Subject: High torque digital servo for large models

We sell radio-control equipment under our own brand and have it built under contract. Customers with large-scale cars and big model aircraft keep stripping or overheating the servos they have. Please design a high torque digital servo that we can hand to a maker, about 30,000 a year. It sits in the middle of our range: cost matters, but so do returns.

It runs on 6.0 to 7.4 V. At 7.4 V we need 3.17 N m at stall and 0.18 s per 60 degrees, with 90 degrees of travel either side of neutral. It should hold 2.6 kg on a 40 mm arm for as long as it is asked to. Driving into its end stops at full torque must not break it. The receiver's supply gives 36 W at most. We want a mass of 145 g.

It goes into our existing mounts. The bay is 77 mm long and 34 mm wide, open for the lead at the shaft's end, with four screws on a 67.6 x 21.2 mm pattern. Their rubber grommets push in from the edge of a 5 mm flange and sit in 5.3 mm holes. There is 46 mm of depth under the flange, and the whole servo may stand 68 mm tall with its shaft. We cut the plate's opening to suit you. The shaft is on the long centre line, 15.2 mm from the pattern's middle. Our arms have a 17-tooth spline, 9 mm over the tips and 7.8 mm at the roots, and an M3 centre screw.

The signal is a 1520 us pulse at neutral, up to 330 Hz, through a three-contact receiver plug at 2.54 mm pitch. The lead should be at least 240 mm long.

Cars run through mud and puddles and are rinsed afterwards. We claim no formal rating, but water must stay out. Dealers should be able to change worn gears with hand tools. Our label must be visible when the servo is mounted.

The designer's answer:

## What the numbers ask

- Speed: 60° in 0.18 s is 333°/s, or 55.6 rpm.
- Holding: 2.6 kg x 9.81 x 0.04 m = 1.02 N m. I rate the servo at 1.05 N m continuous.
- Stall: 3.17 N m on a 40 mm arm is 79 N sideways on the spline.
- Supply: 36 W at 7.4 V is 4.86 A.

A brushed motor of 24 x 27 mm gives 13,500 rpm and 23 mN m at 4.8 A. The board limits it to 4.5 A, so 33 W and 21.6 mN m. With 70% efficiency assumed, torque needs a ratio of at least 3,170 / (21.6 x 0.7) = 210. Speed allows at most 13,500 / 55.6 = 243. I take 13:75, 12:54, 10:34 and 12:30, together 221:1. That gives 3.3 N m, and 0.16 s unloaded.

## Fitting 221:1 into the bay

| Choice | Taken | Alternative | Why it loses |
|---|---|---|---|
| Stages | four | three, about 6:1 each | a 12-tooth, module 0.8 last pinion needs a 58 mm wheel; the bay is 34 mm wide |
| Axes | folded onto two shared axes | all in a row | 56.4 mm from output to motor puts the motor's axis 41 mm from the middle; the bay ends at 38.5 |
| Motor | brushed | brushless | needs a three-phase bridge; the brushed motor reaches speed and torque on paper, if the assumed 70% holds |
| Position sensor | potentiometer | magnetic | lasts longer, but needs a magnet and a chip; 220° of track covers the 200° between stops |
| Middle case | aluminium | nylon | poor path for the motor's heat |

The first and third gears share the middle pin, 16.8 mm from the output. The second gear runs on the far pin, 13.2 mm further on, directly above the motor. That pin needs a foot above the motor pinion, so the deck has a turret there and the second wheel is a bell that hangs over it. The potentiometer sits under the output.

The body is a 63 mm disc between flats 32.4 mm apart. A square-ended body of that length would reach 31.5 mm from the middle, where the grommet holes begin at 31.15. The round ends clear them by 1.3 mm.

## Teeth: where each metal is needed

Forces are at stall, with the losses shared among the meshes.

| Mesh | Tooth force | Flank pressure | Wheel |
|---|---|---|---|
| First to second | 41 N | 750 MPa | 7075, hard anodised |
| Second to third | 136 N | 1,400 MPa | hardened 42CrMo4 |
| Third to output | 264 N | 710 MPa | 7075, hard anodised |

The last line is √(291 N x 59,400 MPa / (π x 7.5 x 1.45 mm²)), with 291 N normal to the flank. An aluminium third wheel would still see about 1,000 MPa, past its first yield of about 1.6 x 500 = 800 MPa, and its hard coat would crack, so that wheel is steel. The two loaded meshes have 25° teeth.

The output gear, journal and spline are one piece of 7075. In brass it would weigh 31 g instead of 10, and its flanks would see 790 MPa at stall, past first yield at about 520. The hard coat protects the shaft where it leaves its seal. At the rated torque the flanks see 410 MPa. The wheel can't grow, because its 25.2 mm outside already needs room cut into the case-screw bosses. The weakest shaft section, the 7.4 mm neck round the M3 hole, sees 3,170 x 3.7 / 286 = 41 MPa in torsion.

## Bearings and stops

Only the output has ball bearings: 10 x 15 x 3 in the cover and 8 x 12 x 3.5 on a post of the deck. With the arm's 79 N in the worst direction for each, they carry about 210 N and 250 N. The lower load is high for so thin a bearing, and its static rating must be confirmed with the supplier. The post sees 250 x 4.75 / 44 = 27 MPa at the floor. The three gears between motor and output run greased on hardened 3 mm pins, held in the deck and in brass bushes in the cover.

A 2.5 mm pin in the output gear meets a lug of the cover 100° either side of neutral; the controller stops at 90°. At 8.9 mm radius, 3.3 N m is 370 N. Each lug is hollowed to the pin and braced to the side wall. It still sees 370 / (1.86 x 2.55) = 78 MPa. That leaves out the blow when the rotor runs in at speed. Before release the blow must be worked out from the rotor's inertia, and the lug compared with the strength of warm, moist nylon.

## Getting the heat out

Holding 1.05 N m takes about 1.4 A, which makes 1.4² x 1.54 Ω = 3 W in the motor. Two saddles of the case stand 0.35 mm off the can, and heat-conducting silicone fills the gap. Over 370 mm² that is 0.6 K/W; air would be about 36. The ribbed case has some 6,400 mm² outside, so at 10 W/m²K it runs about 50 K above still air. A jam at 4.5 A would make 31 W, enough to burn someone or start a fire, so after 1 s the controller must drop a stalled motor to 1.4 A, which isn't programmed yet. In that second 31 J warm an assumed 5 g of copper by 31 / (5 x 0.385) = 16 K; whether it is soon enough has to be tested. The 1.4 A leave 6.72 mN m x 221 x 0.7 = 1.04 N m for the 1.02 to be held, so whether the load stays up has to be tested too. Even then the case reaches about 70 °C in a room at 20 °C and can burn a finger, so the instructions must say: "Hot in use. Let it cool before you touch it."

## Keeping water out

A moulded gasket seals each end of the aluminium: a 0.85 mm bead in a 0.65 mm gap. O-rings seal deck to cover, the shaft and each case screw. A rubber strain relief fills the lead's notch, and the board is lacquered.

## Materials and processes at 30,000 a year

| Piece | Material | Process, and what it asks |
|---|---|---|
| Covers, gear deck | PA6-GF30 | injection moulding; drafted walls, cored flanges |
| Middle case | aluminium 6063-T6 | extruded, sawn, ends milled; one section throughout, open screw channels |
| First, second wheel | aluminium 7075-T6 | turned, hobbed, anodised; teeth cut thinner for the coat |
| Third wheel, gear pinions | 42CrMo4 | turned, hobbed, hardened, ground; pinions pressed into wheels |
| Output gear | aluminium 7075-T6 | turned, hobbed, spline milled, hard anodised; outsides and thread cut with room for the coat, bearing seat and stop hole plugged |
| Motor pinion, bushes | brass C360 | turned; pinion hobbed |
| Sensor coupler | acetal | injection moulding |
| Gaskets, strain relief | NBR | rubber moulding |
| Label | PET | die cut |
| Control board | FR4 | etched, placed, reflowed |

Motor, potentiometer, bearings, pins, screws, O-rings and the lead with its plug are bought.

## Wiring, assembly and service

The board lies over the bottom cover, on two pillars of the deck. The motor's tags are soldered straight into it. The potentiometer's three wires run in a loop, so they can be soldered before the board is screwed down.

1. Fix motor and potentiometer under the deck.
2. Add gasket and silicone, and slide on the case.
3. Fit board and strain relief.
4. Slide the first gear sideways under the turret, then press in both pins.
5. Add second gear, output at mid travel, then third gear.
6. Close the top cover, then the bottom cover with four 42 mm screws.

The bearings' inner rings slide on, so with the top cover off the third gear, output and second gear lift out by hand. The first gear comes out only after its pin is pulled from the deck. A hand puller, not designed yet, must come with the spare gears, and the deck's hold on a refitted pin has to be tested.

## Check against the brief

| Target | Verdict |
|---|---|
| 3.17 N m, 0.18 s per 60° | 3.3 N m and 0.16 s calculated; efficiency to be tested |
| 90° each way | met by the mechanism, with stops at 100°; the controller's limits are still to be programmed |
| 2.6 kg on 40 mm, held | 1.04 N m calculated at 1.4 A; torque and temperature to be tested |
| Stops survive stall | 78 MPa on the lug without the blow, which is still to be worked out; then to be tested |
| 6.0 to 7.4 V, 36 W | 33 W by the current limit, whose level is still to be programmed; to be tested |
| 145 g | missed; estimated at about 149 g with the lead |
| Bay 77 x 34 mm | met: 75.7 x 32.4 |
| 46 mm below flange, 68 mm tall | met: 41.8 and 61.6 |
| Grommets, shaft position, spline | met: 5.3 mm holes on 67.6 x 21.2, open to the edge of a 5 mm flange; shaft at 15.2; 17 teeth, 9 over 7.8 mm, M3 |
| Signal and plug | plug met: three contacts at 2.54 mm; signal to be tested, controller program not yet written |
| Lead 240 mm | met: 265 |
| Water stays out | to be tested |
| Gears changed with hand tools | met for three; missed for the first, whose pin must be pulled, and for the pinion pressed on the motor |
| Label visible | met: recessed pad on top |
| Middle price | not costed; quotes for 30,000 a year are needed before release |
| Few returns | not shown; tooth roots under shock have to be worked out, and the life of gears, brushes and potentiometer tested |

Weak spots:

- **Mass.** With a brass output the drawn pieces would come to 166 g. In 7075 it saves 31 x (1 - 2.8/8.5) = 21 g, which leaves 145 g, but the lead's 0.9 m of wire adds about 4 g, and the board's parts and the grease come on top. So 4 g or more must still come off the case or the steel third wheel. Where they can spare it has to be worked out, and the model doesn't have it. The servo then has to be weighed.
- **Output gear.** Its flanks see about 710 MPa at stall, but √(303 N x 59,400 MPa / (π x 7.5 x 1.22 mm²)) = 790 MPa at 3.3 N m where one pair of teeth carries all, just under first yield at 800. Whether the coat cracks, and how teeth and spline wear, has to be tested.
- **Second wheel.** With one pair in contact at 3.3 N m it sees √(45.8 N x 59,400 MPa / (π x 2.2 x 0.616 mm²)) = 800 MPa, right at first yield. It needs a wider face, or steel at a cost in mass; the model has neither yet.
- **First mesh.** The motor seat's 0.12 mm position zone can bring the gears 0.06 mm too close, which uses 0.044 of their 0.06 mm backlash; a nose bore at its loose limit can use up the rest. The first mouldings must be measured and the mould corrected.
- **Output play.** It is estimated at 0.85° and still to be tested.
- **Motor replacement.** The motor is bonded to the case and soldered to the board, so it isn't a dealer's repair.

The controller's program, with its current drop at stall, the printed warning of the hot case, the 4 g or more still to come off, the second wheel, the sums for the stops and the tooth roots, and the makers' quotes hold up the release; the puller can come later, with the first spares. The motor's pinion has no cheap cure: may dealers change it with the whole lower half, as one spare?

design.py (build123d, millimetres) builds the pieces and their assembly, and ends with product, the parts list, where each made piece names the folder of its shop programs. Its other words: bodies: what moves as one, the first standing still; joins: how the copies of a body hold; joints: a tree, each at 0 in the pose drawn; stops: copies that meet at the end of a range; couples: gears, screws, belts and cables; cables: drawn only; order: each copy with the way it comes from, and how far; show: about six seconds of the product at work; yearly: how many are made in a year; spec: the ratings, loads, sizes and flows of such a product; drives: what moves each axis; tools: tool points with their payload; tolerances: datums, sizes and fits that matter, by piece. Part 1 of 2:

FILE: design.py
"""Large digital position servo: 6.0 to 7.4 V, 3.17 N m at stall, 0.18 s per 60 degrees, four metal spur meshes."""

import math
from functools import cache
from typing import NamedTuple

from build123d import *


# Body. In plan it is a disc between two flats; the other outlines are insets from this one.
BODY_R, BODY_W, CORNER_R = 31.5, 32.4, 0.8
RIM, WALL = 0.1, 1.7  # insets of the covers' outside, and of the inside of case and top cover
SPIGOT, SPIGOT_WALL, SPIGOT_H = 1.8, 1.4, 1.4  # the rims that locate each layer in the next
DRAFT, INNER_DRAFT, INNER_R, LEAD_IN, PLAY = 0.5, 1, 0.6, 0.3, 0.15
CASE_Z, CASE_H, COVER_Z, TOP_Z, HEIGHT = 4.2, 30, 37, 53.7, 55.6
CASE_TOP = CASE_Z + CASE_H
GASKET_GAP = 0.65  # left between the layers when the screw pads meet the case
GASKET_WEB, BEAD, BEAD_INSET = 0.55, 0.85, 1.15  # a flat web with a round sealing bead

# Axes, all upright on the centre line
OUTPUT_X = 15.2
TRAVEL = 100  # degrees from neutral to each stop; the controller uses 90


class Gear(NamedTuple):
    module: float
    teeth: int
    shift: float
    thinned: float  # the tooth's share of the backlash
    angle: float = 20  # pressure angle

    @property
    def pitch_r(self):
        return self.module * self.teeth / 2

    @property
    def tip_r(self):
        return self.pitch_r + self.module * (1 + self.shift)

    @property
    def root_r(self):
        return self.pitch_r - self.module * (1.25 - self.shift)


# Gear train, 221 : 1; the two loaded meshes have 25 degree teeth
BARE, ANODISED = 0.03, 0.055  # anodised teeth are cut thinner by what the coat adds
MOTOR_PINION, WHEEL_1 = Gear(0.3, 13, 0.35, BARE), Gear(0.3, 75, -0.35, ANODISED)
PINION_1, WHEEL_2 = Gear(0.4, 12, 0.4, BARE), Gear(0.4, 54, -0.4, ANODISED)
PINION_2, WHEEL_3 = Gear(0.6, 10, 0.15, BARE, 25), Gear(0.6, 34, -0.15, BARE, 25)
PINION_3, OUTPUT_GEAR = Gear(0.8, 12, 0.25, BARE, 25), Gear(0.8, 30, -0.25, ANODISED, 25)
MIDDLE_X = OUTPUT_X - OUTPUT_GEAR.pitch_r - PINION_3.pitch_r
MOTOR_X = MIDDLE_X - WHEEL_1.pitch_r - MOTOR_PINION.pitch_r
# From and to in z of each wheel and pinion, and of the stub on which a pinion carries its wheel.
# The gears may rise 0.2 on their pins, and have 0.4 to the face above them
MOTOR_PINION_Z = (34.3, 37)
WHEEL_1_Z, PINION_1_Z, STUB_1_Z = (35, 36.4), (34.9, 39.4), (34.9, 36.4)
WHEEL_2_Z, PINION_2_Z, STUB_2_Z = (36.8, 39), (42.3, 50.2), (42.3, 45)
WHEEL_3_Z, PINION_3_Z, STUB_3_Z = (47.2, 50), (39.4, 50.2), (47.2, 50.2)
OUTPUT_GEAR_Z = (39.4, 46.9)
WHEEL_BORE = {PINION_1: 4, PINION_2: 4.5, PINION_3: 7}
STUB_PRESS = {PINION_1: 0.03, PINION_2: 0.04, PINION_3: 0.03}  # the stub is ground so much over the wheel's bore
BELL_BORE, BELL_D, BELL_ROOF = 9.8, 12.6, 2.5  # the second wheel hangs over the deck's turret
PIN_D, PIN_TOP, MIDDLE_PIN_L, FAR_PIN_L = 3, 53.4, 21, 15
PIN_SEAT, BUSH_BORE, PINION_BORE = 2.97, 3.01, 3.03  # tight in the deck, sliding in the cover; a pinion's bore closes by 0.01 in its wheel
BUSH_D, BUSH_Z, BUSH_PRESS = 5, (50.4, 53.5), 0.06  # knurled
SMALL_CHAMFER, STEEP_LEAD = 0.15, 30  # a lead-in that lies deep in a piece leans 30 degrees

# Output shaft
SPLINE_D, SPLINE_ROOT, SPLINE_TEETH, SPLINE_Z, SPLINE_CHAMFER, SPLINE_PHASE = 9, 7.8, 17, (56.4, 61.6), 0.6, 4
SPLINE_FLANK, SPLINE_ROOT_R = 35, 0.6  # the V grooves' roots are round
NECK_D, NECK_Z, COLLAR_Z = 7.4, 55.7, 55.3
THREAD_D, THREAD_DRILL, THREAD_L, DRILL_L, THREAD_MOUTH = 3, 2.5, 8, 10, 4.3  # M3 for the arm's screw
UPPER_BEARING, UPPER_BEARING_Z = (10, 15, 3), 50.4  # bore, outside, width
LOWER_BEARING, LOWER_BEARING_Z = (8, 12, 3.5), 37.7
BEARING_PRESS, SEAT_PRESS, END_FLOAT, RING_T = 0.01, 0.06, 0.2, 0.65  # the outer rings are tight, in the gear and in the cover
JOURNAL_SLIP, POST_SLIP = 0.01, 0.02  # the inner rings slide on
JOURNAL_D, RACE_D = UPPER_BEARING[0] - JOURNAL_SLIP, LOWER_BEARING[1] - BEARING_PRESS
SHOULDER_D, HUB_D, HOLLOW_D = 11.2, 14.2, 10.6  # the gear is hollow from the lower bearing up to the coupler
STOP_D, STOP_L, STOP_R, STOP_OUT, STOP_PRESS = 2.5, 10, 8.9, 3.2, 0.02
COUPLER, COUPLER_R, COUPLER_Z, COUPLER_PLAY = (7.2, 5.2, 3), 1.7, 44.9, 0.2  # 7.6 across corners, so it passes the lower bearing's bore
CRUSH_R, CRUSH, CRUSH_X = 0.35, 0.04, (1.6, 1.1)  # ribs outside and inside the coupler take up its play

# Middle case
GROOVE_W, GROOVE_DEPTH, GROOVE_PITCH, SIDE_GROOVES, END_GROOVES, RIB_R = 1.7, 0.5, 2.5, 19, 9, 0.25
CHANNEL_R, CHANNEL_SLIT, DIE_R = 2.7, 1.5, 0.4
SADDLE_T, SADDLE_ARC, SADDLE_STEM, SADDLE_RELIEF, SADDLE_RELIEF_W = 1.2, 36, 4, 2, 13
SADDLE_PLAY, SADDLE_LEAD = 0.35, 0.4  # they stand clear of the motor; heat-conducting silicone fills the gap
NOTCH_W, NOTCH_H = 7, 3.6  # for the lead

# Screws and seals
SCREW_X, SCREW_Y, SCREW_D, SCREW_L, SCREW_HEAD = 24.8, 11.7, 2.5, 42, (5, 1.7)
SCREW_HOLE, SCREW_PILOT, PILOT_TOP, SCREW_THREAD_L = 2.8, 2.15, 48.8, 10
CORD, CORD_GROOVE_W, CORD_GROOVE_H = 0.6, 0.45, 0.85  # round the shanks on the bottom cover's inner side, so that the heads keep their whole seat
DECK_CORD, DECK_GROOVE_W, DECK_GROOVE_H = 1, 1.25, 0.74
SHAFT_CORD, SHAFT_GLAND_D, SHAFT_GLAND_H = 1, 11.65, 1.3

# Top cover
LENGTH, FLANGE_Z, FLANGE_T, FLANGE_R = 75.7, 41.8, 5, 2.4
SLOT_X, SLOT_Y, SLOT_D, THROAT, THROAT_R = 33.8, 10.6, 5.3, 4.2, 1
EDGE_R, BLEND_R, SMALL_R = 1.8, 0.7, 0.3
COVE_ARC = 59  # degrees of each curved end that blend into the flange
CONE_Z, CONE_R = 48.6, 26.9
SLOPE_X, SLOPE = -21.6, 33
PAD_X, PAD_W, PAD_R = (-23.9, -8.6), (20.4, 26.6), (3, 0.7)  # at its nose, at its back
PAD_Z, PAD_TILT, PAD_DRAFT = 55.4, 2, 20
LABEL_RIM, LABEL_T = 0.8, 0.2
PLINTH_R, PLINTH_H, PLINTH_DRAFT = 11.1, 1, 25
TAIL_X, TAIL_R, TAIL_WAIST, TAIL_RAMP = -5.3, 14, 11, 1.5
DISC_D, SHAFT_HOLE = 18.4, 10.5
ROOF_T, BOSS_Z, BOSS_WALL, RIB_T, POST_R, GEAR_ROOM = 2, 50.5, 1.7, 1.2, 2.5, 0.5
OUTPUT_ROOM = 0.3  # between the output gear and the screw bosses
LUG_T, LUG_Z, LUG_FROM, LUG_CRADLE, STRUT_T, STRUT_ANGLE = 2.2, 47.3, 7.3, 0.4, 1.8, 50  # the stops, each hollowed to the pin and braced to the side wall
POCKET = (4.2, 5.4)

# Gear deck
FLOOR_Z = (32.8, 34.7)
TURRET_R, TURRET_FLAT, WINDOW_Z = 4.5, 2.9, 37.4
NOSE_PLAY, NOSE_BAND, CENTRES_ZONE = 0.01, 0.04, 0.12  # the motor's nose is a push fit; its seat is held to this band, and in this zone to the middle pin
POST_TOP, POST_BORE, POST_RIB_R, POST_RIBS = 41, 4.4, 4.65, (0, 60, 120, 240, 300)

# Motor and potentiometer
UNIT_PLAY, PILOT_PLAY = 0.03, 0.1  # between the two parts of a bought unit, and round its pilot
MOTOR_D, MOTOR_L, MOTOR_Z, MOTOR_SHAFT_D, MOTOR_PRESS = 24, 26.9, 31.5, 2, 0.02
MOTOR_NOSE, MOTOR_TAIL, MOTOR_SCREW_Y, MOTOR_TAG_Y, MOTOR_TAG = (6.2, 1.8), (7, 1.8), 8.5, 9, (1.6, 0.4, 2.3)
MOTOR_SCREW_D, MOTOR_SCREW_L, MOTOR_SCREW_HEAD, MOTOR_SCREW_HOLE = 2, 6, (4, 1.6), 2.3
POT_SIZE, POT_Z, POT_BUSH, POT_SHAFT_D, POT_BLADE = (13, 5.5), 27.5, (6.5, 2.5), 4, 2
POT_EAR_X, POT_EAR_T, POT_TAG_Y, POT_TAG = 9.3, 1, 5.8, (1.2, 0.4, 3)
POT_SCREW_D, POT_SCREW_L, POT_SCREW_HEAD, POT_PILOT, SMALL_BOSS_R = 2.2, 6.5, (4.2, 1.8), 1.8, 2.4

# Bottom cover and board
RECESS_W, RECESS_H, RIM_R = 5.3, 1.8, 0.5
BOTTOM_T = 1.5
BOARD, BOARD_Z, BOARD_NOTCH, BOARD_HOLE = (53, 24.4, 1), 3.2, (20.3, 7.2), 8
BOARD_SCREW_Y, BOARD_SCREW_D, BOARD_SCREW_L, BOARD_SCREW_HEAD = 9.6, 1.7, 5, (3.2, 1.4)
BOARD_SCREW_HOLE, PILLAR_D, PILLAR_PILOT = 2, 3.8, 1.4  # two pillars of the deck carry the board
PAD_PITCH, LEAD_PAD_X, TAG_HOLE = 2.54, 15.2, 2

# Lead
WIRE_D, LEAD_Z, LEAD_BEND, LEAD_DROP = 1.4, 5.9, 5, 45
POT_WIRE_D, POT_WIRE_BEND, POT_LOOP_Y = 0.9, 2.8, -2
LEAD_RUNS = ((10, 0), (14, -35), (12, 0), (17, -100), (30, 0), (28, 180), (62, 0), (28, -180), (64, 0))  # length, turn: 265 in all
GROMMET_FLANGE, GROMMET_NOSE, GROMMET_TIP = (9.6, 5.6, 1.2), (7.6, 4.6, 4), (6.2, 3.2)  # wide, high, long
NECK_SQUEEZE, WIRE_GRIP = 0.12, 0.15  # the share by which the notch squeezes the neck, and the passage's undersize
PLUG = (14, 7.8, 2.6)  # receiver plug, three contacts at 2.54

UP = (Align.CENTER, Align.CENTER, Align.MIN)
DOWN = (Align.CENTER, Align.CENTER, Align.MAX)
SCREWS = [(sx * SCREW_X, sy * SCREW_Y) for sx in (-1, 1) for sy in (-1, 1)]
MOTOR_SCREWS = [(MOTOR_X, sy * MOTOR_SCREW_Y) for sy in (-1, 1)]
POT_SCREWS = [(OUTPUT_X + sx * POT_EAR_X, 0) for sx in (-1, 1)]
BOARD_SCREWS = [(OUTPUT_X, sy * BOARD_SCREW_Y) for sy in (-1, 1)]
PAD_PLANE = Plane((PAD_X[0], 0, PAD_Z), x_dir=(1, 0, -math.tan(math.radians(PAD_TILT))), z_dir=(math.tan(math.radians(PAD_TILT)), 0, 1))


def tan(angle):
    return math.tan(math.radians(angle))


def polar(r, angle):
    return r * math.cos(math.radians(angle)), r * math.sin(math.radians(angle))


def level(z):
    return Plane.XY.offset(z)


def height(span):
    return span[1] - span[0]


def edges_at(part, z):
    return part.edges().filter_by(lambda e: all(abs(e.position_at(t).Z - z) < 1e-4 for t in (0, 0.3, 1)))


def drafted(outline, z0, z1, angle):
    """The outline, true to size at z0, extruded to z1 with its walls leaning in by the angle."""
    with BuildPart() as prism:
        extrude(level(z0) * outline, abs(z1 - z0), dir=(0, 0, z1 - z0))
        draft(prism.faces().filter_by(Plane.XY, reverse=True), Plane((0, 0, z0), z_dir=(0, 0, z1 - z0)), angle)
    return prism.part


def pocket(outline, mouth, floor, angle):
    """The room that a core leaves: drafted, and rounded at its floor."""
    with BuildPart() as room:
        add(drafted(outline, mouth, floor, angle))
        fillet(edges_at(room, floor), INNER_R)
    return room.part


def discs(radius, *centres):
    with BuildSketch() as outline:
        with Locations(*centres):
            Circle(radius)
    return outline.sketch


def turned(*profile):
    """A solid of revolution about z from its (radius, z) corners."""
    with BuildPart() as solid:
        with BuildSketch(Plane.XZ):
            Polygon(*profile, align=None)
        revolve(axis=Axis.Z)
    return solid.part


def crush_rib(r, length):
    """A round rib that stands a little out of a wall and gives to what is pushed in, with a lead-in at its top."""
    return turned((0, 0), (r, 0), (r, length - LEAD_IN), (r - LEAD_IN * 3 / 4, length), (0, length))


def plan(inset, corner=CORNER_R):
    with BuildSketch() as outline:
        Circle(BODY_R - inset)
        Rectangle(LENGTH, BODY_W - 2 * inset, mode=Mode.INTERSECT)
        fillet(outline.vertices().filter_by(lambda v: abs(v.Y) > 1), corner)
    return outline.sketch


def corner_blocks(radius, reach=10):
    """Four blocks that are round about the case screws and run out into the corners."""
    with BuildSketch() as blocks:
        with GridLocations(2 * SCREW_X + reach, 2 * SCREW_Y + reach, 2, 2):
            RectangleRounded(reach + 2 * radius, reach + 2 * radius, radius)
    return blocks.sketch


def on_outline(point, inset):
    return abs(abs(point.Y) - BODY_W / 2 + inset) < 1e-3 or abs(math.hypot(point.X, point.Y) - BODY_R + inset) < 1e-3


def between_corners(inset, radius, corner=0):
    with BuildSketch() as outline:
        add(plan(inset))
        add(corner_blocks(radius), mode=Mode.SUBTRACT)
        if corner:
            fillet(outline.vertices().filter_by(lambda v: on_outline(v, inset)), corner)
    return outline.sketch


def spigot(radius):
    """Four lengths of rim that stop short of the corner blocks."""
    with BuildSketch() as outline:
        add(between_corners(SPIGOT, radius))
        add(plan(SPIGOT + SPIGOT_WALL), mode=Mode.SUBTRACT)
    return outline.sketch


def on_spigot_line(edge):
    return on_outline(edge.position_at(0.5), SPIGOT)


def raised_lip(outline, z):
    with BuildPart() as lip:
        extrude(level(z) * outline, SPIGOT_H)
        chamfer(edges_at(lip, z + SPIGOT_H).filter_by(on_spigot_line), LEAD_IN)
    return lip.part


# ---------------------------------------------------------------- Top cover


def pad_corners(inset):
    """(x, y, radius) of the label pad's corners, with its nose on the y axis."""
    flare = height(PAD_W) / 2 / height(PAD_X)
    corner = lambda x, side, r: (x, side * (PAD_W[0] / 2 + flare * x - inset * math.hypot(1, flare)), max(r - inset, PAD_R[1]))
    nose, back = inset, height(PAD_X) - inset
    return [corner(nose, -1, PAD_R[0]), corner(back, -1, PAD_R[1]), corner(back, 1, PAD_R[1]), corner(nose, 1, PAD_R[0])]


def pad_outline(inset):
    corners = pad_corners(inset)
    with BuildSketch() as outline:
        Polygon(*[c[:2] for c in corners], align=None)
        fillet(outline.vertices().group_by(Axis.X)[0], corners[0][2])
        fillet(outline.vertices().group_by(Axis.X)[-1], corners[1][2])
    return outline.sketch


def plinth_outline():
    hollow_y = TAIL_WAIST / 2 + TAIL_R
    hollow = Vector(OUTPUT_X - math.sqrt((PLINTH_R + TAIL_R) ** 2 - hollow_y**2), hollow_y)
    blend = hollow + (Vector(OUTPUT_X, 0) - hollow).normalized() * TAIL_R
    tip = hollow_y - math.sqrt(TAIL_R**2 - (TAIL_X - hollow.X) ** 2)
    with BuildSketch() as outline:
        with BuildLine():
            Line((TAIL_X, tip), (TAIL_X, -tip))
            ThreePointArc((TAIL_X, -tip), (hollow.X, -TAIL_WAIST / 2), (blend.X, -blend.Y))
            ThreePointArc((blend.X, -blend.Y), (OUTPUT_X + PLINTH_R, 0), blend)
            ThreePointArc(blend, (hollow.X, TAIL_WAIST / 2), (TAIL_X, tip))
        make_face()
    return outline.sketch


def slope_plane(inset):
    return Plane((SLOPE_X, 0, TOP_Z), z_dir=(tan(SLOPE), 0, -1)).offset(inset)


def cone_cut(inset):
    """What the conical lead end takes off."""
    rise = (TOP_Z - CONE_Z) / (BODY_R - RIM - CONE_R)
    r = CONE_R - inset * math.hypot(1, 1 / rise)
    with BuildPart() as wedge:
        with BuildSketch(Plane.YZ):
            Polygon((r - 1, TOP_Z + rise), (LENGTH / 2, TOP_Z - (LENGTH / 2 - r) * rise), (LENGTH / 2, TOP_Z + rise), align=None)
        revolve(axis=-Axis.Z, revolution_arc=180)
    return wedge.part


@cache
def cover_skin():
    """The top cover's outside. The sides are drafted from the rim, the ends both ways from under the flanges."""
    r, half, flange_top = BODY_R - RIM, BODY_W / 2 - RIM, FLANGE_Z + FLANGE_T
    with BuildPart() as sides:
        with BuildSketch(Plane.YZ) as section:
            with Locations((0, COVER_Z)):
                Trapezoid(2 * half, TOP_Z - COVER_Z, 90 - DRAFT, align=(Align.CENTER, Align.MIN))
            fillet(section.vertices().group_by(Axis.Y)[-1], EDGE_R)
        extrude(amount=LENGTH, both=True)
    with BuildPart() as skirt:
        add(drafted(discs(r, (0, 0)).rotate(Axis.Z, 90), FLANGE_Z, COVER_Z, DRAFT))
        add(sides.part, mode=Mode.INTERSECT)
        fillet(skirt.edges().filter_by(lambda e: abs(e.tangent_at(0.5).Z) > 0.9), CORNER_R)
    with BuildPart() as dome:
        add(drafted(discs(r, (0, 0)).rotate(Axis.Z, 90), FLANGE_Z, TOP_Z + 1, DRAFT))
        add(sides.part, mode=Mode.INTERSECT)
        add(cone_cut(0), mode=Mode.SUBTRACT)
        split(bisect_by=slope_plane(0))
        fillet(dome.edges().filter_by(lambda e: e.center().Z > FLANGE_Z + 1 and abs(e.position_at(0.5).X) > -SLOPE_X - 0.1), BLEND_R)
    with BuildSketch() as ears:
        RectangleRounded(LENGTH, 2 * (half - (FLANGE_Z - COVER_Z) * tan(DRAFT)), FLANGE_R)
        with GridLocations(2 * SLOT_X, 2 * SLOT_Y, 2, 2):
            Circle(SLOT_D / 2, mode=Mode.SUBTRACT)
        with GridLocations(2 * SLOT_X + SLOT_D, 2 * SLOT_Y, 2, 2):
            Rectangle(SLOT_D, THROAT, mode=Mode.SUBTRACT)
        fillet(ears.vertices().filter_by(lambda v: SLOT_X < abs(v.X) < SLOT_X + SLOT_D / 2 and abs(abs(v.Y) - SLOT_Y) < SLOT_D / 2), THROAT_R)
    with BuildPart() as plinth:
        add(drafted(plinth_outline(), TOP_Z, TOP_Z + PLINTH_H, PLINTH_DRAFT))
        split(bisect_by=Plane((TAIL_X, 0, TOP_Z), z_dir=(PLINTH_H, 0, -TAIL_RAMP)))
        fillet(edges_at(plinth, TOP_Z + PLINTH_H), SMALL_R)
        with Locations((OUTPUT_X, 0, TOP_Z)):
            Cylinder(DISC_D / 2, HEIGHT - TOP_Z, align=UP)
        fillet(edges_at(plinth, HEIGHT), SMALL_R)
    with BuildPart() as pad:
        add(drafted(pad_outline(0), 0, -FLANGE_T, -PAD_DRAFT))
        fillet(edges_at(pad, 0), SMALL_R)
        extrude(pad_outline(LABEL_RIM), LABEL_T, both=True, mode=Mode.SUBTRACT)
    with BuildPart() as flanges:
        add(drafted(ears.sketch, FLANGE_Z, flange_top, DRAFT))
        fillet(edges_at(flanges, flange_top), SMALL_R)
    with BuildPart() as cove:
        with BuildSketch(Plane.XZ.rotated((0, 0, -COVE_ARC / 2))), Locations((r - FLANGE_T * tan(DRAFT), flange_top)):
            Circle(SMALL_R * 0.8)
            with Locations((SMALL_R, SMALL_R)):
                Circle(SMALL_R * 1.02, mode=Mode.SUBTRACT)
        revolve(axis=Axis.Z, revolution_arc=COVE_ARC)
    with BuildPart() as skin:
        add(dome.part)
        add(PAD_PLANE * pad.part)
        fillet(skin.edges(Select.NEW), SMALL_R)
        add(plinth.part)
        roof = skin.faces().filter_by(Plane.XY).filter_by(lambda face: abs(face.center().Z - TOP_Z) < 1e-4).sort_by(SortBy.AREA)[-1]
        fillet(roof.inner_wires()[0].edges(), SMALL_R)
        add(flanges.part)
        add([cove.part, cove.part.mirror(Plane.YZ)])
        add(skirt.part)
    return skin.part


@cache
def cover_hollow():
    """The gear chamber with its bearing pocket, bush seats, ribs, stop lugs and screw holes"""
    ceiling, bearing_r, bearing_top = TOP_Z - ROOF_T, (UPPER_BEARING[1] - SEAT_PRESS) / 2, UPPER_BEARING_Z + UPPER_BEARING[2]
    pins = (MIDDLE_X, 0), (MOTOR_X, 0)
    with BuildSketch() as bosses:
        add(discs(BUSH_D / 2 + BOSS_WALL, *pins))
        add(discs(UPPER_BEARING[1] / 2 + BOSS_WALL, (OUTPUT_X, 0)))
        with Locations(*pins):
            Rectangle(RIB_T, BODY_W)
        with Locations((MOTOR_X, 0)):
            Rectangle(BODY_R + OUTPUT_X - MOTOR_X, RIB_T, align=(Align.MIN, Align.CENTER))
    with BuildSketch() as pockets:  # core the flanges out from below
        with GridLocations(LENGTH - 2 * BOSS_WALL - POCKET[0], POCKET[1] + BOSS_WALL, 2, 2):
            RectangleRounded(*POCKET, CORNER_R)
    with BuildSketch() as lug:
        with Locations((LUG_FROM, STOP_D / 2 - LUG_CRADLE)):
            Rectangle(BODY_W / 2, LUG_T + LUG_CRADLE, align=Align.MIN)
        with Locations((STOP_R, (STOP_D + LUG_T) / 2)):
            Rectangle(BODY_W / 2, STRUT_T, rotation=STRUT_ANGLE, align=(Align.MIN, Align.CENTER))
        add(discs(STOP_D / 2 + UNIT_PLAY, (STOP_R, -UNIT_PLAY)), mode=Mode.SUBTRACT)
    lug = lug.sketch.rotate(Axis.Z, TRAVEL).translate((OUTPUT_X, 0))
    lug = drafted(lug, LUG_Z + 1, ceiling + 2, -DRAFT).translate((0, 0, -1))
    with BuildPart() as hollow:
        add(pocket(between_corners(WALL, POST_R, CORNER_R), COVER_Z, ceiling, DRAFT))
        add(pocket(discs(OUTPUT_GEAR.tip_r + OUTPUT_ROOM, (OUTPUT_X, 0)), COVER_Z, LUG_Z + INNER_R, DRAFT))
        add(cone_cut(ROOF_T), mode=Mode.SUBTRACT)
        split(bisect_by=slope_plane(ROOF_T))
        add(drafted(pad_outline(ROOF_T + 1).translate((PAD_X[0] + 1, 0)), ceiling + 1, BOSS_Z, -INNER_DRAFT))
        add(drafted(bosses.sketch, BOSS_Z, TOP_Z, -INNER_DRAFT), mode=Mode.SUBTRACT)
        add([lug, lug.mirror(Plane.XZ)], mode=Mode.SUBTRACT)
        with Locations((OUTPUT_X, 0)):
            add(turned((0, BOSS_Z), (bearing_r + LEAD_IN, BOSS_Z), (bearing_r, BOSS_Z + LEAD_IN), (bearing_r, bearing_top),
                       (SHAFT_GLAND_D / 2 + LEAD_IN, bearing_top), (SHAFT_GLAND_D / 2, bearing_top + LEAD_IN), (SHAFT_GLAND_D / 2, bearing_top + SHAFT_GLAND_H),
                       (SHAFT_HOLE / 2, bearing_top + SHAFT_GLAND_H), (SHAFT_HOLE / 2, HEIGHT), (0, HEIGHT)))
        with Locations(*pins):
            add(seat(BUSH_D - BUSH_PRESS, BOSS_Z, BUSH_Z[1]))
        with Locations(*SCREWS):
            add(seat(SCREW_PILOT, COVER_Z, PILOT_TOP, DRAFT))
        add([pocket(face, FLANGE_Z, FLANGE_Z + FLANGE_T - ROOF_T, INNER_DRAFT) for face in pockets.faces()])
    return hollow.part


def seat(d, mouth, floor, taper=0, lead=LEAD_IN):
    """A blind hole from mouth to floor in z, with its lead-in."""
    step = math.copysign(lead, floor - mouth)
    return turned((0, mouth), (d / 2 + lead, mouth), (d / 2, mouth + step), (d / 2 - abs(floor - mouth) * tan(taper), floor), (0, floor))


def make_top_cover():
    with BuildPart() as cover:
        add(cover_skin())
        add(cover_hollow(), mode=Mode.SUBTRACT)
    return cover.part


def make_label():
    with BuildPart() as label:
        extrude(pad_outline(LABEL_RIM + PLAY), LABEL_T)
    return label.part


def make_pin_bush():
    length, r, bore = height(BUSH_Z), BUSH_D / 2, BUSH_BORE / 2
    return turned((bore + LEAD_IN, 0), (r - SMALL_CHAMFER, 0), (r, SMALL_CHAMFER), (r, length - LEAD_IN), (r - LEAD_IN, length), (bore, length), (bore, LEAD_IN))




def deck_window():
    """The room for the motor's nose and pinion in the turret, open toward the first wheel. A tongue of the floor holds the nose on that side."""
    with BuildSketch() as window:
        add(discs(TURRET_R + GEAR_ROOM, (MOTOR_X, 0)))
        add(discs(WHEEL_1.tip_r + GEAR_ROOM, (MIDDLE_X, 0)), mode=Mode.INTERSECT)
        add(discs(MIDDLE_X - MOTOR_X - TURRET_FLAT - PLAY, (MIDDLE_X, 0)), mode=Mode.SUBTRACT)
        add(discs((MOTOR_NOSE[0] + NOSE_PLAY) / 2, (MOTOR_X, 0)))
    return drafted(window.sketch, MOTOR_Z, WINDOW_Z, DRAFT)


@cache
def make_gear_deck():
    under, floor = FLOOR_Z
    channel = CHANNEL_R + GEAR_ROOM
    with BuildSketch() as motor_seat:
        add(discs(TURRET_R, (MOTOR_X, 0)))
        add(discs(SMALL_BOSS_R, *MOTOR_SCREWS, (MOTOR_X - MOTOR_SCREW_Y, 0)))
        add(discs(PIN_D / 2 + BOSS_WALL, (MIDDLE_X, 0)))
        with Locations((MOTOR_X, 0)):
            Rectangle(RIB_T, 2 * MOTOR_SCREW_Y)
    with BuildSketch() as pot_seat:
        add(discs(POT_BUSH[0] / 2 + SPIGOT_WALL, (OUTPUT_X, 0)))
        add(discs(SMALL_BOSS_R, *POT_SCREWS))
        with Locations((OUTPUT_X, 0)):
            Rectangle(2 * POT_EAR_X, RIB_T)
            Rectangle(RIB_T, BODY_W - 2 * (SPIGOT + SPIGOT_WALL))  # stiffens the floor under the bearing's post
    with BuildSketch() as turret:
        add(discs(TURRET_R, (MOTOR_X, 0)))
        add(discs(MIDDLE_X - MOTOR_X - TURRET_FLAT, (MIDDLE_X, 0)), mode=Mode.SUBTRACT)
    with BuildSketch() as groove:
        add(plan(SPIGOT - DECK_GROOVE_W, CORNER_R + DECK_GROOVE_W))
        add(plan(SPIGOT), mode=Mode.SUBTRACT)
    with BuildPart() as deck:
        extrude(level(COVER_Z) * plan(RIM), CASE_TOP + GASKET_GAP - COVER_Z)
        extrude(level(COVER_Z) * plan(SPIGOT), CASE_TOP - COVER_Z)
        extrude(level(under) * between_corners(SPIGOT, channel), CASE_TOP - under)
        chamfer(edges_at(deck, under).filter_by(on_spigot_line), LEAD_IN)
        add(pocket(between_corners(SPIGOT + SPIGOT_WALL, channel + SPIGOT_WALL, CORNER_R), COVER_Z, floor, INNER_DRAFT), mode=Mode.SUBTRACT)
        extrude(level(WHEEL_2_Z[0] - GEAR_ROOM) * discs(WHEEL_2.tip_r + GEAR_ROOM, (MOTOR_X, 0)), height(WHEEL_2_Z), mode=Mode.SUBTRACT)
        extrude(level(COVER_Z) * groove.sketch, -DECK_GROOVE_H, mode=Mode.SUBTRACT)
        add(raised_lip(spigot(POST_R + GEAR_ROOM), COVER_Z))
        # Underside: seats of motor and potentiometer, pillars of the board
        extrude(level(MOTOR_Z) * motor_seat.sketch, under - MOTOR_Z)
        add(drafted(pot_seat.sketch, POT_Z, under, -INNER_DRAFT))
        add([drafted(discs(PILLAR_D / 2, place), BOARD_Z + BOARD[2], under, -DRAFT) for place in BOARD_SCREWS])
        # Top: turret over the motor pinion, thrust pad of the first gear, post of the lower bearing
        add(drafted(turret.sketch, floor, PINION_2_Z[0], DRAFT))
        extrude(level(floor) * discs(PINION_1.tip_r, (MIDDLE_X, 0)), PINION_1_Z[0] - floor)
        post = (LOWER_BEARING[0] - POST_SLIP) / 2
        with Locations((OUTPUT_X, 0)):
            add(turned((0, floor), (post, floor), (post, POST_TOP - LEAD_IN), (post - LEAD_IN, POST_TOP), (0, POST_TOP)))
        for angle in POST_RIBS:
            with Locations(Location((OUTPUT_X, 0, floor), (0, 0, angle))):
                Box(POST_RIB_R, RIB_T, LOWER_BEARING_Z - END_FLOAT - floor, align=(Align.MIN, Align.CENTER, Align.MIN))
        # Holes
        add(deck_window(), mode=Mode.SUBTRACT)
        with Locations((MIDDLE_X, 0)):
            add(seat(PIN_SEAT, PINION_1_Z[0], PIN_TOP - MIDDLE_PIN_L, lead=SMALL_CHAMFER), mode=Mode.SUBTRACT)
        with Locations((MOTOR_X, 0)):
            add(seat(PIN_SEAT, PINION_2_Z[0], PIN_TOP - FAR_PIN_L, lead=SMALL_CHAMFER), mode=Mode.SUBTRACT)
        with Locations((OUTPUT_X, 0)):
            add(seat(POT_BUSH[0] + PILOT_PLAY, POT_Z, POT_Z + POT_BUSH[1] + GEAR_ROOM), mode=Mode.SUBTRACT)
        add(drafted(discs(POST_BORE / 2, (OUTPUT_X, 0)), POST_TOP, POT_Z, -INNER_DRAFT), mode=Mode.SUBTRACT)
        with Locations(*POT_SCREWS):
            add(seat(POT_PILOT, POT_Z, POT_Z - POT_EAR_T + POT_SCREW_L + 2 * LEAD_IN), mode=Mode.SUBTRACT)
        with Locations(*BOARD_SCREWS):
            add(seat(PILLAR_PILOT, BOARD_Z + BOARD[2], BOARD_Z + BOARD_SCREW_L + 2 * LEAD_IN), mode=Mode.SUBTRACT)
        extrude(level(MOTOR_Z) * discs(MOTOR_SCREW_HOLE / 2, *MOTOR_SCREWS), floor - MOTOR_Z, mode=Mode.SUBTRACT)
        extrude(level(CASE_TOP) * discs(SCREW_HOLE / 2, *SCREWS), COVER_Z - CASE_TOP, mode=Mode.SUBTRACT)
    return deck.part


# ---------------------------------------------------------------- Middle case, bottom cover, seals


def case_section():
    """The extruded profile: ribbed on the near side and both ends."""
    cradle = MOTOR_D / 2 + SADDLE_PLAY
    shoe = CenterArc((MOTOR_X, 0), cradle + SADDLE_T / 2, 90 - SADDLE_ARC / 2, SADDLE_ARC)
    with BuildSketch() as saddle:  # carries the motor's heat to the wall
        SlotArc(shoe, SADDLE_T)
        with Locations((MOTOR_X, cradle + SADDLE_T / 2)):
            Rectangle(SADDLE_STEM, WALL + SADDLE_T / 2, align=(Align.CENTER, Align.MIN))
    with BuildSketch() as room:
        add(between_corners(WALL, CHANNEL_R))
        add([saddle.sketch, saddle.sketch.mirror(Plane.XZ)], mode=Mode.SUBTRACT)
        fillet(room.vertices().filter_by(lambda v: on_outline(v, WALL)), DIE_R)
        add(discs(SCREW_HOLE / 2, *SCREWS))
        for x, y in SCREWS:  # open screw channels
            with Locations(Location((x, y), math.degrees(math.atan2(-y * SCREW_X, -x * SCREW_Y)))):
                Rectangle(CHANNEL_R + 1, CHANNEL_SLIT, align=(Align.MIN, Align.CENTER))
    with BuildSketch() as section:
        add(plan(0))
        with Locations((0, -BODY_W / 2)), GridLocations(GROOVE_PITCH, 0, SIDE_GROOVES, 1):
            RectangleRounded(GROOVE_W, 2 * GROOVE_DEPTH, SMALL_CHAMFER, mode=Mode.SUBTRACT)
        step = math.degrees(GROOVE_PITCH / BODY_R)
        for end in (0, 180):
            with PolarLocations(BODY_R, END_GROOVES, end - step * (END_GROOVES - 1) / 2, step * END_GROOVES):
                RectangleRounded(2 * GROOVE_DEPTH, GROOVE_W, SMALL_CHAMFER, mode=Mode.SUBTRACT)
        corners = plan(0).vertices()
        fillet(section.vertices().filter_by(lambda v: on_outline(v, 0) and all(v.distance_to(c) > RIB_R for c in corners)), RIB_R)
        add(room.sketch, mode=Mode.SUBTRACT)
    return section.sketch


def make_middle_case():
    cradle, relief = MOTOR_D / 2 + SADDLE_PLAY, (SADDLE_RELIEF_W, BODY_W - 2 * WALL, 2 * SADDLE_RELIEF)
    with BuildPart() as lead_in:  # for the motor, on the saddles' upper ends
        Cone(cradle + SADDLE_LEAD - SADDLE_RELIEF * tan(STEEP_LEAD), cradle + SADDLE_LEAD, SADDLE_RELIEF, align=DOWN)
        Box(*relief, mode=Mode.INTERSECT)
    with BuildPart() as case:
        extrude(case_section(), CASE_H)
        with Locations((MOTOR_X, 0, 0), (MOTOR_X, 0, CASE_H)):  # room for the spigots over the saddles
            Box(*relief, mode=Mode.SUBTRACT)
        with Locations((MOTOR_X, 0, CASE_H - SADDLE_RELIEF)):
            add(lead_in.part, mode=Mode.SUBTRACT)
        with Locations((BODY_R, 0, 0)):
            Box(NOTCH_W, NOTCH_W, NOTCH_H, align=UP, mode=Mode.SUBTRACT)
    return case.part


@cache
def make_bottom_cover():
    rim = CASE_Z - GASKET_GAP
    with BuildSketch() as lip:
        add(spigot(CHANNEL_R + GEAR_ROOM))
        with Locations((BODY_R, 0)):
            Rectangle(BODY_R, GROMMET_FLANGE[0] + 2 * PLAY, mode=Mode.SUBTRACT)
    with BuildSketch() as recesses:
        with GridLocations(2 * SCREW_X + RECESS_W, 2 * SCREW_Y, 2, 2):
            SlotCenterToCenter(RECESS_W, RECESS_W)
    with BuildPart() as cover:
        add(drafted(plan(RIM), rim, 0, INNER_DRAFT))
        fillet(edges_at(cover, 0), SMALL_R)
        fillet(edges_at(cover, rim), RIM_R)
        extrude(level(rim) * plan(SPIGOT), GASKET_GAP)
        add(pocket(between_corners(SPIGOT + SPIGOT_WALL, RECESS_W / 2 + RIB_T, CORNER_R), CASE_Z, BOTTOM_T, INNER_DRAFT), mode=Mode.SUBTRACT)
        add(raised_lip(lip.sketch, CASE_Z))
        extrude(recesses.sketch, RECESS_H, mode=Mode.SUBTRACT)
        # Screw holes, with the O-rings' seats at their inner ends
        extrude(discs(SCREW_HOLE / 2, *SCREWS), CASE_Z, mode=Mode.SUBTRACT)
        with Locations(*SCREWS):
            add(seat(SCREW_D + 2 * CORD_GROOVE_W, CASE_Z, CASE_Z - CORD_GROOVE_H, lead=SMALL_CHAMFER), mode=Mode.SUBTRACT)
    return cover.part


def cord_along(inset, d):
    """A round cord that follows the body's outline."""
    path = plan(inset, CORNER_R + SPIGOT - inset).face().outer_wire()
    with BuildPart() as ring:
        with BuildSketch(Plane(path.position_at(0), z_dir=path.tangent_at(0))):
            Circle(d / 2)
        sweep(path=path)
    return ring.part


def make_gasket():
    with BuildPart() as gasket:
        with BuildSketch():
            add(plan(2 * RIM))
            add(plan(SPIGOT), mode=Mode.SUBTRACT)
        extrude(amount=GASKET_WEB / 2, both=True)
        add(cord_along(BEAD_INSET, BEAD))
    return gasket.part


def wire_passage():
    """Grips three wires side by side, along x. The silicone that fills the valleys between them isn't drawn"""
    with BuildPart() as passage:
        with BuildSketch(Plane.YZ.offset(BODY_R)):
            SlotCenterToCenter(2 * WIRE_D, WIRE_D - WIRE_GRIP)
        extrude(amount=sum(GROMMET_NOSE), both=True)
    return passage.part


def make_strain_relief():
    """Its x is the body's, and z = 0 is the lead's height; on the far end"""
    wide, high, thick = GROMMET_FLANGE
    sole, face = CASE_Z - LEAD_Z, BODY_R + thick
    with BuildPart() as relief:
        with BuildSketch(level(sole)):  # inner flange
            Circle(BODY_R - WALL)
            Circle(BODY_R - WALL - thick, mode=Mode.SUBTRACT)
            Rectangle(BODY_R, wide, align=(Align.MIN, Align.CENTER), mode=Mode.INTERSECT)
        extrude(amount=high / 2 - sole)
        with BuildSketch(level(-high / 2)):  # outer flange
            Rectangle(face, wide, align=(Align.MIN, Align.CENTER))
            Circle(BODY_R, mode=Mode.SUBTRACT)
        extrude(amount=high)
        with Locations((BODY_R - WALL / 2, 0, sole)):  # neck, squeezed in the case's notch
            Box(WALL + thick, NOTCH_W / (1 - NECK_SQUEEZE), NOTCH_H / (1 - NECK_SQUEEZE), align=UP)
        for x, size in ((face, GROMMET_NOSE), (face + GROMMET_NOSE[2], GROMMET_TIP)):
            with BuildSketch(Plane.YZ.offset(x)):
                RectangleRounded(*size[:2], CORNER_R)
        loft(ruled=True)
        add(wire_passage(), mode=Mode.SUBTRACT)
    return relief.part


def make_control_board():
    """Notched for the screws, holed for the motor's tail and tags and for its own screws"""
    with BuildPart() as board:
        with BuildSketch() as outline:
            Rectangle(*BOARD[:2])
            with GridLocations(BOARD[0], BOARD[1], 2, 2):
                RectangleRounded(BOARD[0] - 2 * BOARD_NOTCH[0], BOARD[1] - 2 * BOARD_NOTCH[1], 1, mode=Mode.SUBTRACT)
            add(discs(BOARD_HOLE / 2, (MOTOR_X, 0)), mode=Mode.SUBTRACT)
            add(discs(BOARD_SCREW_HOLE / 2, *BOARD_SCREWS), mode=Mode.SUBTRACT)
            add(discs(TAG_HOLE / 2, (MOTOR_X, MOTOR_TAG_Y), (MOTOR_X, -MOTOR_TAG_Y)), mode=Mode.SUBTRACT)
        extrude(amount=BOARD[2])
    return board.part


# ---------------------------------------------------------------- Gears


def half_tooth(gear, r):
    """Half the angle of a tooth at a radius: an involute above the base circle, radial below it."""
    involute = lambda a: math.tan(a) - a
    pressure = math.radians(gear.angle)
    base = gear.pitch_r * math.cos(pressure)
    thickness = gear.module * (math.pi / 2 + 2 * gear.shift * math.tan(pressure)) - gear.thinned
    return math.degrees(thickness / 2 / gear.pitch_r + involute(pressure) - involute(math.acos(base / max(r, base))))


def toothed(gear):
    """The gear's outline, a tooth on the x axis."""
    pitch, outside = 360 / gear.teeth, gear.tip_r + 0.1 * gear.module
    start = max(gear.root_r, gear.pitch_r * math.cos(math.radians(gear.angle)))
    radii = [start + (outside - start) * (k / 4) ** 1.5 for k in range(5)]
    edges = []
    for k in range(gear.teeth):
        at = lambda r, side, turn=k * pitch: polar(r, turn + side * half_tooth(gear, r))
        edges += [Edge.make_spline([Vector(at(r, side)) for r in radii]) for side in (-1, 1)]
        edges.append(Edge.make_line(at(outside, -1), at(outside, 1)))
        edges.append(Edge.make_three_point_arc(at(gear.root_r, 1), polar(gear.root_r, (k + 0.5) * pitch), at(gear.root_r, -1, (k + 1) * pitch)))
        if start > gear.root_r:
            edges += [Edge.make_line(at(gear.root_r, side), at(start, side)) for side in (-1, 1)]
    return Face(Wire(edges))


def hobbed(blank, gear):
    box = blank.bounding_box()
    with BuildPart() as cut:
        extrude(level(box.min.Z - 1) * toothed(gear), box.size.Z + 2, dir=(0, 0, 1))
        add(blank, mode=Mode.INTERSECT)
    return cut.part


def disc_profile(gear, pinion, span):
    """The pinion goes in from the top."""
    r, bore, width, c = gear.tip_r, WHEEL_BORE[pinion] / 2, height(span), SMALL_CHAMFER
    return [(bore, 0), (r - c, 0), (r, c), (r, width - c), (r - c, width), (bore + c, width), (bore, width - c)]


def bell_profile():
    r, bore, c = WHEEL_2.tip_r, WHEEL_BORE[PINION_2] / 2, SMALL_CHAMFER
    width, top = height(WHEEL_2_Z), STUB_2_Z[1] - WHEEL_2_Z[0]
    return [(bore, top - BELL_ROOF), (BELL_BORE / 2, top - BELL_ROOF), (BELL_BORE / 2, 0), (r - c, 0), (r, c), (r, width - c), (r - c, width),
            (BELL_D / 2, width), (BELL_D / 2, top - LEAD_IN), (BELL_D / 2 - LEAD_IN, top), (bore + c, top), (bore, top - c)]


def pinion_profile(gear, span, stub):
    """From the end of the stub at z = 0. The wheel seats on the ends of the teeth."""
    r, stub_r, bore, length, c = gear.tip_r, (WHEEL_BORE[gear] + STUB_PRESS[gear]) / 2, PINION_BORE / 2, height(span), SMALL_CHAMFER
    return [(bore, c), (bore + c, 0), (stub_r - c, 0), (stub_r, c), (stub_r, height(stub)), (r, height(stub)), (r, length - c), (r - c, length), (bore, length)]


def motor_pinion_profile():
    r, bore, length, c = MOTOR_PINION.tip_r, (MOTOR_SHAFT_D - MOTOR_PRESS) / 2, height(MOTOR_PINION_Z), SMALL_CHAMFER
    return [(bore, c), (bore + c, 0), (r - c, 0), (r, c), (r, length - c), (r - c, length), (bore, length)]


def make_motor_pinion():
    return hobbed(turned(*motor_pinion_profile()), MOTOR_PINION)


def make_first_wheel():
    return hobbed(turned(*disc_profile(WHEEL_1, PINION_1, WHEEL_1_Z)), WHEEL_1)


def make_second_wheel():
    return hobbed(turned(*bell_profile()), WHEEL_2)


def make_third_wheel():
    return hobbed(turned(*disc_profile(WHEEL_3, PINION_3, WHEEL_3_Z)), WHEEL_3)


def make_first_pinion():
    return hobbed(turned(*pinion_profile(PINION_1, PINION_1_Z, STUB_1_Z)), PINION_1)


def make_second_pinion():
    return hobbed(turned(*pinion_profile(PINION_2, PINION_2_Z, STUB_2_Z)), PINION_2)


def make_third_pinion():
    return hobbed(turned(*pinion_profile(PINION_3, PINION_3_Z, STUB_3_Z)), PINION_3)


def spline_groove():
    """The groove on the x axis: a V with a round root."""
    apex = SPLINE_ROOT / 2 + SPLINE_ROOT_R * (1 - 1 / math.sin(math.radians(SPLINE_FLANK)))
    reach, half = polar(SPLINE_D / 4, SPLINE_FLANK)
    with BuildSketch() as groove:
        Polygon((apex, 0), (apex + reach, -half), (apex + reach, half), align=None)
        fillet(groove.vertices().sort_by(Axis.X)[0], SPLINE_ROOT_R)
    return groove.sketch


def make_output_gear():
    """Gear, journal and spline in one; z is the body's. The teeth are drawn as cut, all else as it is after anodising."""
    (gear_0, gear_1), (spline_0, top) = OUTPUT_GEAR_Z, SPLINE_Z
    r, journal, race, c = OUTPUT_GEAR.tip_r, JOURNAL_D / 2, RACE_D / 2, LEAD_IN
    foot, pocket_top = LOWER_BEARING_Z, LOWER_BEARING_Z + LOWER_BEARING[2]
    blank = turned((0, COUPLER_Z), (HOLLOW_D / 2, COUPLER_Z), (HOLLOW_D / 2, pocket_top), (race, pocket_top), (race, foot + c), (race + c, foot),
                   (HUB_D / 2, foot), (HUB_D / 2, gear_0), (r - c, gear_0), (r, gear_0 + c), (r, gear_1 - c), (r - c, gear_1), (SHOULDER_D / 2, gear_1),
                   (SHOULDER_D / 2, UPPER_BEARING_Z), (journal, UPPER_BEARING_Z), (journal, COLLAR_Z - c), (journal - c * tan(STEEP_LEAD), COLLAR_Z), (NECK_D / 2, NECK_Z), (NECK_D / 2, spline_0),
                   (SPLINE_D / 2, spline_0), (SPLINE_D / 2, top - SPLINE_CHAMFER), (SPLINE_D / 2 - SPLINE_CHAMFER, top), (0, top))
    with BuildPart() as output:
        add(hobbed(blank, OUTPUT_GEAR))
        with BuildSketch(level(spline_0)):
            with PolarLocations(0, SPLINE_TEETH, SPLINE_PHASE):
                add(spline_groove())
        extrude(amount=top - spline_0, mode=Mode.SUBTRACT)
        with Locations((0, 0, top)):
            CounterSinkHole(THREAD_D / 2, THREAD_MOUTH / 2, THREAD_L, counter_sink_angle=90)
            Hole(THREAD_DRILL / 2, DRILL_L)
        with BuildSketch(level(COUPLER_Z)):
            RectangleRounded(COUPLER[0] + COUPLER_PLAY, COUPLER[1] + COUPLER_PLAY, COUPLER_R)
        extrude(amount=COUPLER[2], mode=Mode.SUBTRACT)
        with Locations((STOP_R, 0, gear_1)):
            Hole((STOP_D - STOP_PRESS) / 2)
    return output.part

def blade(play):
    """The potentiometer shaft's end, flatted on both sides."""
    with BuildSketch() as outline:
        Circle((POT_SHAFT_D + play) / 2)
        Rectangle(2 * POT_SHAFT_D, POT_BLADE + play, mode=Mode.INTERSECT)
    return outline.sketch


def make_sensor_coupler():
    rib = crush_rib(CRUSH_R, COUPLER[2] - LEAD_IN)
    with BuildPart() as coupler:
        with BuildSketch():
            RectangleRounded(*COUPLER[:2], COUPLER_R)
            add(blade(COUPLER_PLAY), mode=Mode.SUBTRACT)
        extrude(amount=COUPLER[2])
        chamfer(coupler.faces().sort_by(Axis.Z)[-1].outer_wire().edges(), LEAD_IN)
        chamfer(coupler.faces().sort_by(Axis.Z)[0].inner_wires()[0].edges(), LEAD_IN)
        with GridLocations(2 * CRUSH_X[0], COUPLER[1] + COUPLER_PLAY + 2 * (CRUSH - CRUSH_R), 2, 2):
            add(rib)
        with Locations(level(COUPLER[2])), GridLocations(2 * CRUSH_X[1], POT_BLADE + 2 * (CRUSH_R - CRUSH), 2, 2):
            add(rib, rotation=(180, 0, 0))
    return coupler.part


# ---------------------------------------------------------------- Bought parts


def make_motor():
    """z = 0 is its front face."""
    with BuildPart() as motor:
        Cylinder(MOTOR_D / 2, MOTOR_L, align=DOWN)
        fillet(edges_at(motor, 0) + edges_at(motor, -MOTOR_L), CORNER_R)
        Cylinder(MOTOR_NOSE[0] / 2, MOTOR_NOSE[1], align=UP)
        chamfer(edges_at(motor, MOTOR_NOSE[1]), LEAD_IN)
        with Locations((0, 0, -MOTOR_L)):
            Cylinder(MOTOR_TAIL[0] / 2, MOTOR_TAIL[1], align=DOWN)
            with GridLocations(0, 2 * MOTOR_TAG_Y, 1, 2):
                Box(*MOTOR_TAG, align=DOWN)
        with GridLocations(0, 2 * MOTOR_SCREW_Y, 1, 2):
            Hole(MOTOR_SCREW_D / 2, 2 * MOTOR_SCREW_D)
        Hole(MOTOR_SHAFT_D / 2 + UNIT_PLAY, MOTOR_L)
    return motor.part


def make_heat_bridge():
    """Heat-conducting silicone, spread on the motor's can and wiped to this shape by the saddle; z is the body's."""
    z = CASE_Z + SADDLE_RELIEF
    with BuildPart() as bridge:
        with BuildSketch(Plane.XZ.rotated((0, 0, 90 - SADDLE_ARC / 2))), Locations((MOTOR_D / 2, z)):
            Rectangle(SADDLE_PLAY, MOTOR_Z - CORNER_R - z, align=Align.MIN)
        revolve(axis=Axis.Z, revolution_arc=SADDLE_ARC)
    return bridge.part


def make_pin(d, length):
    with BuildPart() as pin:
        Cylinder(d / 2, length, align=UP)
        chamfer(pin.edges().filter_by(GeomType.CIRCLE), d / 10)
    return pin.part


def make_potentiometer():
    """z = 0 is its mounting face."""
    with BuildPart() as pot:
        with BuildSketch():
            RectangleRounded(POT_SIZE[0], POT_SIZE[0], 2)
        extrude(amount=-POT_SIZE[1])
        with BuildSketch():
            SlotCenterToCenter(2 * POT_EAR_X, 2 * SMALL_BOSS_R)
            with GridLocations(2 * POT_EAR_X, 0, 2, 1):
                Circle(POT_SCREW_D / 2 + PILOT_PLAY, mode=Mode.SUBTRACT)
        extrude(amount=-POT_EAR_T)
        Cylinder(POT_BUSH[0] / 2, POT_BUSH[1], align=UP)
        Hole(POT_SHAFT_D / 2 + UNIT_PLAY, POT_SIZE[1] - 1)
        with Locations((0, POT_TAG_Y, -POT_SIZE[1])), GridLocations(PAD_PITCH, 0, 3, 1):
            Box(*POT_TAG, align=DOWN)
    return pot.part


def make_potentiometer_shaft():
    """Its blade slides in the coupler, with room at both ends."""
    shoulder = COUPLER_Z - GEAR_ROOM - POT_Z
    with BuildPart() as shaft:
        with Locations((0, 0, 1 - POT_SIZE[1])):
            Cylinder(POT_SHAFT_D / 2, shoulder + POT_SIZE[1] - 1, align=UP)
        extrude(level(shoulder) * blade(0), COUPLER[2])
        chamfer(edges_at(shaft, shoulder + COUPLER[2]), LEAD_IN)
    return shaft.part


def make_inner_ring(bore, outside, width):
    r, c = bore / 2, SMALL_CHAMFER
    return turned((r + c, 0), (r + RING_T, 0), (r + RING_T, width), (r + c, width), (r, width - c), (r, c))


def make_outer_ring(bore, outside, width):
    """With the balls, cage and any shields as one band"""
    r, ring, lip, c = outside / 2, outside / 2 - RING_T, bore / 2 + RING_T + UNIT_PLAY, SMALL_CHAMFER
    return turned((lip, c), (ring, c), (ring, 0), (r - c, 0), (r, c), (r, width - c), (r - c, width), (ring, width), (ring, width - c), (lip, width - c))


def make_screw(d, length, head_d, head_h):
    """Pan head with a cross recess."""
    with BuildPart() as screw:
        Cylinder(head_d / 2, head_h, align=UP)
        fillet(edges_at(screw, head_h), head_h / 2)
        Cylinder(d / 2, length, align=DOWN)
        chamfer(edges_at(screw, -length), d / 8)
        with Locations((0, 0, head_h)):
            for angle in (0, 90):
                Box(head_d / 2, d / 4, head_h * 0.7, rotation=(0, 0, angle), align=DOWN, mode=Mode.SUBTRACT)
    return screw.part


def make_o_ring(bore, cord):
    with BuildPart() as ring:
        Torus((bore + cord) / 2, cord / 2)
    return ring.part


def make_deck_seal():
    """A round O-ring as it lies in the deck's groove."""
    return cord_along(SPIGOT - DECK_GROOVE_W / 2, DECK_CORD)


def make_plug():
    """The wires enter at x = 0."""
    with BuildPart() as plug:
        Box(*PLUG, align=(Align.MIN, Align.CENTER, Align.MIN))
        chamfer(plug.edges().filter_by(Axis.X).group_by(Axis.Z)[-1], CORNER_R / 2)  # keys it in the receiver
        with GridLocations(0, PAD_PITCH, 1, 3):
            with Locations((PLUG[0], 0, PLUG[2] / 2)):
                Box(PLUG[0] / 2, 1, 1, mode=Mode.SUBTRACT)
            with Locations((PLUG[0] / 2, 0, PLUG[2])):
                Box(3, 1.4, 1, mode=Mode.SUBTRACT)
    return plug.part


# ---------------------------------------------------------------- Places and wires


def meshed(driver, turn, follower, toward):
    """The turn that puts the follower, which lies in the direction toward, in mesh with the driver."""
    return toward + 180 - (0.5 - (toward - turn) * driver.teeth / 360 % 1) * 360 / follower.teeth


def upright(x, z, turn=0):
    return Location((x, 0, z), (0, 0, turn))


def upended(x, y, z, turn=0):
    return Location((x, y, z), (0, 0, turn)) * Rot(180, 0, 0)


TURN_3 = meshed(OUTPUT_GEAR, 0, PINION_3, 180)
TURN_2 = meshed(WHEEL_3, TURN_3, PINION_2, 180)
TURN_1 = meshed(WHEEL_2, TURN_2, PINION_1, 0)
TURN_MOTOR = meshed(WHEEL_1, TURN_1, MOTOR_PINION, 180)


def lead_course():
    """The lead's middle from the strain relief to the plug, as (x, y, z, heading)."""
    x, y, heading, run = BODY_R + GROMMET_FLANGE[2] + GROMMET_NOSE[2], 0, 0, 0
    course = [(x, y, LEAD_Z, heading)]
    for length, turn in LEAD_RUNS:
        steps = max(2, round(abs(turn) / 30))
        for _ in range(steps):
            dx, dy = polar(length / steps, heading + turn / steps / 2)
            x, y, heading, run = x + dx, y + dy, heading + turn / steps, run + length / steps
            sink = (1 - math.cos(math.pi * min(run / LEAD_DROP, 1))) / 2
            course.append((x, y, LEAD_Z + (PLUG[2] / 2 - LEAD_Z) * sink, heading))
    return course


def lead_wire(k):
    """Wire k (-1, 0, 1) from its hole in the board, over an arch and through the strain relief, to the plug."""
    board, pad_y, y = BOARD_Z + BOARD[2], k * PAD_PITCH, k * WIRE_D
    rise = math.sqrt(0.5)
    points = [((LEAD_PAD_X, pad_y, board), (0, 0, 1)), ((LEAD_PAD_X + LEAD_BEND, pad_y, board + LEAD_BEND), (1, 0, 0)),
              ((LEAD_PAD_X + LEAD_BEND * (1 + rise), (pad_y + y) / 2, (board + LEAD_BEND + LEAD_Z) / 2), (rise, 0, -rise)),
              ((BODY_R - WALL - GROMMET_FLANGE[2] - 0.5, y, LEAD_Z), (1, 0, 0))]
    course = lead_course()
    for place in course:
        dx, dy = polar(pad_y if place is course[-1] else y, place[3] + 90)
        points.append(((place[0] + dx, place[1] + dy, place[2]), (*polar(1, place[3]), 0)))
    return [["frame", list(at), list(way)] for at, way in points]


def pot_wire(k):
    """Wire k from its tag to the board, in a loop that leaves room to solder it before the board is screwed down."""
    r, z = POT_WIRE_BEND, POT_Z - POT_SIZE[1] - POT_TAG[2]
    down, out, back = (0, 0, -1), (0, -1, 0), (0, 1, 0)
    course = [(POT_TAG_Y, z, down), (POT_TAG_Y - r, z - r, out), (POT_LOOP_Y, z - r, out), (POT_LOOP_Y - r, z - 2 * r, down), (POT_LOOP_Y, z - 3 * r, back),
              (POT_TAG_Y - r, z - 3 * r, back), (POT_TAG_Y, z - 4 * r, down), (POT_TAG_Y, BOARD_Z + BOARD[2], down)]
    return [["frame", [OUTPUT_X + k * PAD_PITCH, y, at], list(way)] for y, at, way in course]


if __name__ == "__main__":
    gasket, bush, screw_seal, heat_bridge = make_gasket(), make_pin_bush(), make_o_ring(SCREW_D, CORD), make_heat_bridge()
    case_screw, board_screw = make_screw(SCREW_D, SCREW_L, *SCREW_HEAD), make_screw(BOARD_SCREW_D, BOARD_SCREW_L, *BOARD_SCREW_HEAD)
    motor_screw, pot_screw = make_screw(MOTOR_SCREW_D, MOTOR_SCREW_L, *MOTOR_SCREW_HEAD), make_screw(POT_SCREW_D, POT_SCREW_L, *POT_SCREW_HEAD)
    plug_x, plug_y, _, plug_heading = lead_course()[-1]
    assembly = Compound(children=[
        Location() * make_bottom_cover(),  # Bottom cover-1
        Pos(0, 0, CASE_Z) * make_middle_case(),  # Middle case-1
        *[Pos(0, 0, z) * gasket for z in (CASE_Z - GASKET_GAP / 2, CASE_TOP + GASKET_GAP / 2)],  # Gasket
        Location() * make_gear_deck(),  # Gear deck-1
        Pos(0, 0, COVER_Z - DECK_GROOVE_H / 2) * make_deck_seal(),  # Deck seal-1
        Location() * make_top_cover(),  # Top cover-1
        PAD_PLANE.offset(-LABEL_T).location * make_label(),  # Label-1
        *[upright(x, BUSH_Z[0]) * bush for x in (MIDDLE_X, MOTOR_X)],  # Pin bush
        upright(MIDDLE_X, PIN_TOP - MIDDLE_PIN_L) * make_pin(PIN_D, MIDDLE_PIN_L),  # Middle pin-1
        upright(MOTOR_X, PIN_TOP - FAR_PIN_L) * make_pin(PIN_D, FAR_PIN_L),  # Far pin-1
        upright(MOTOR_X, MOTOR_Z) * make_motor(),  # Motor-1
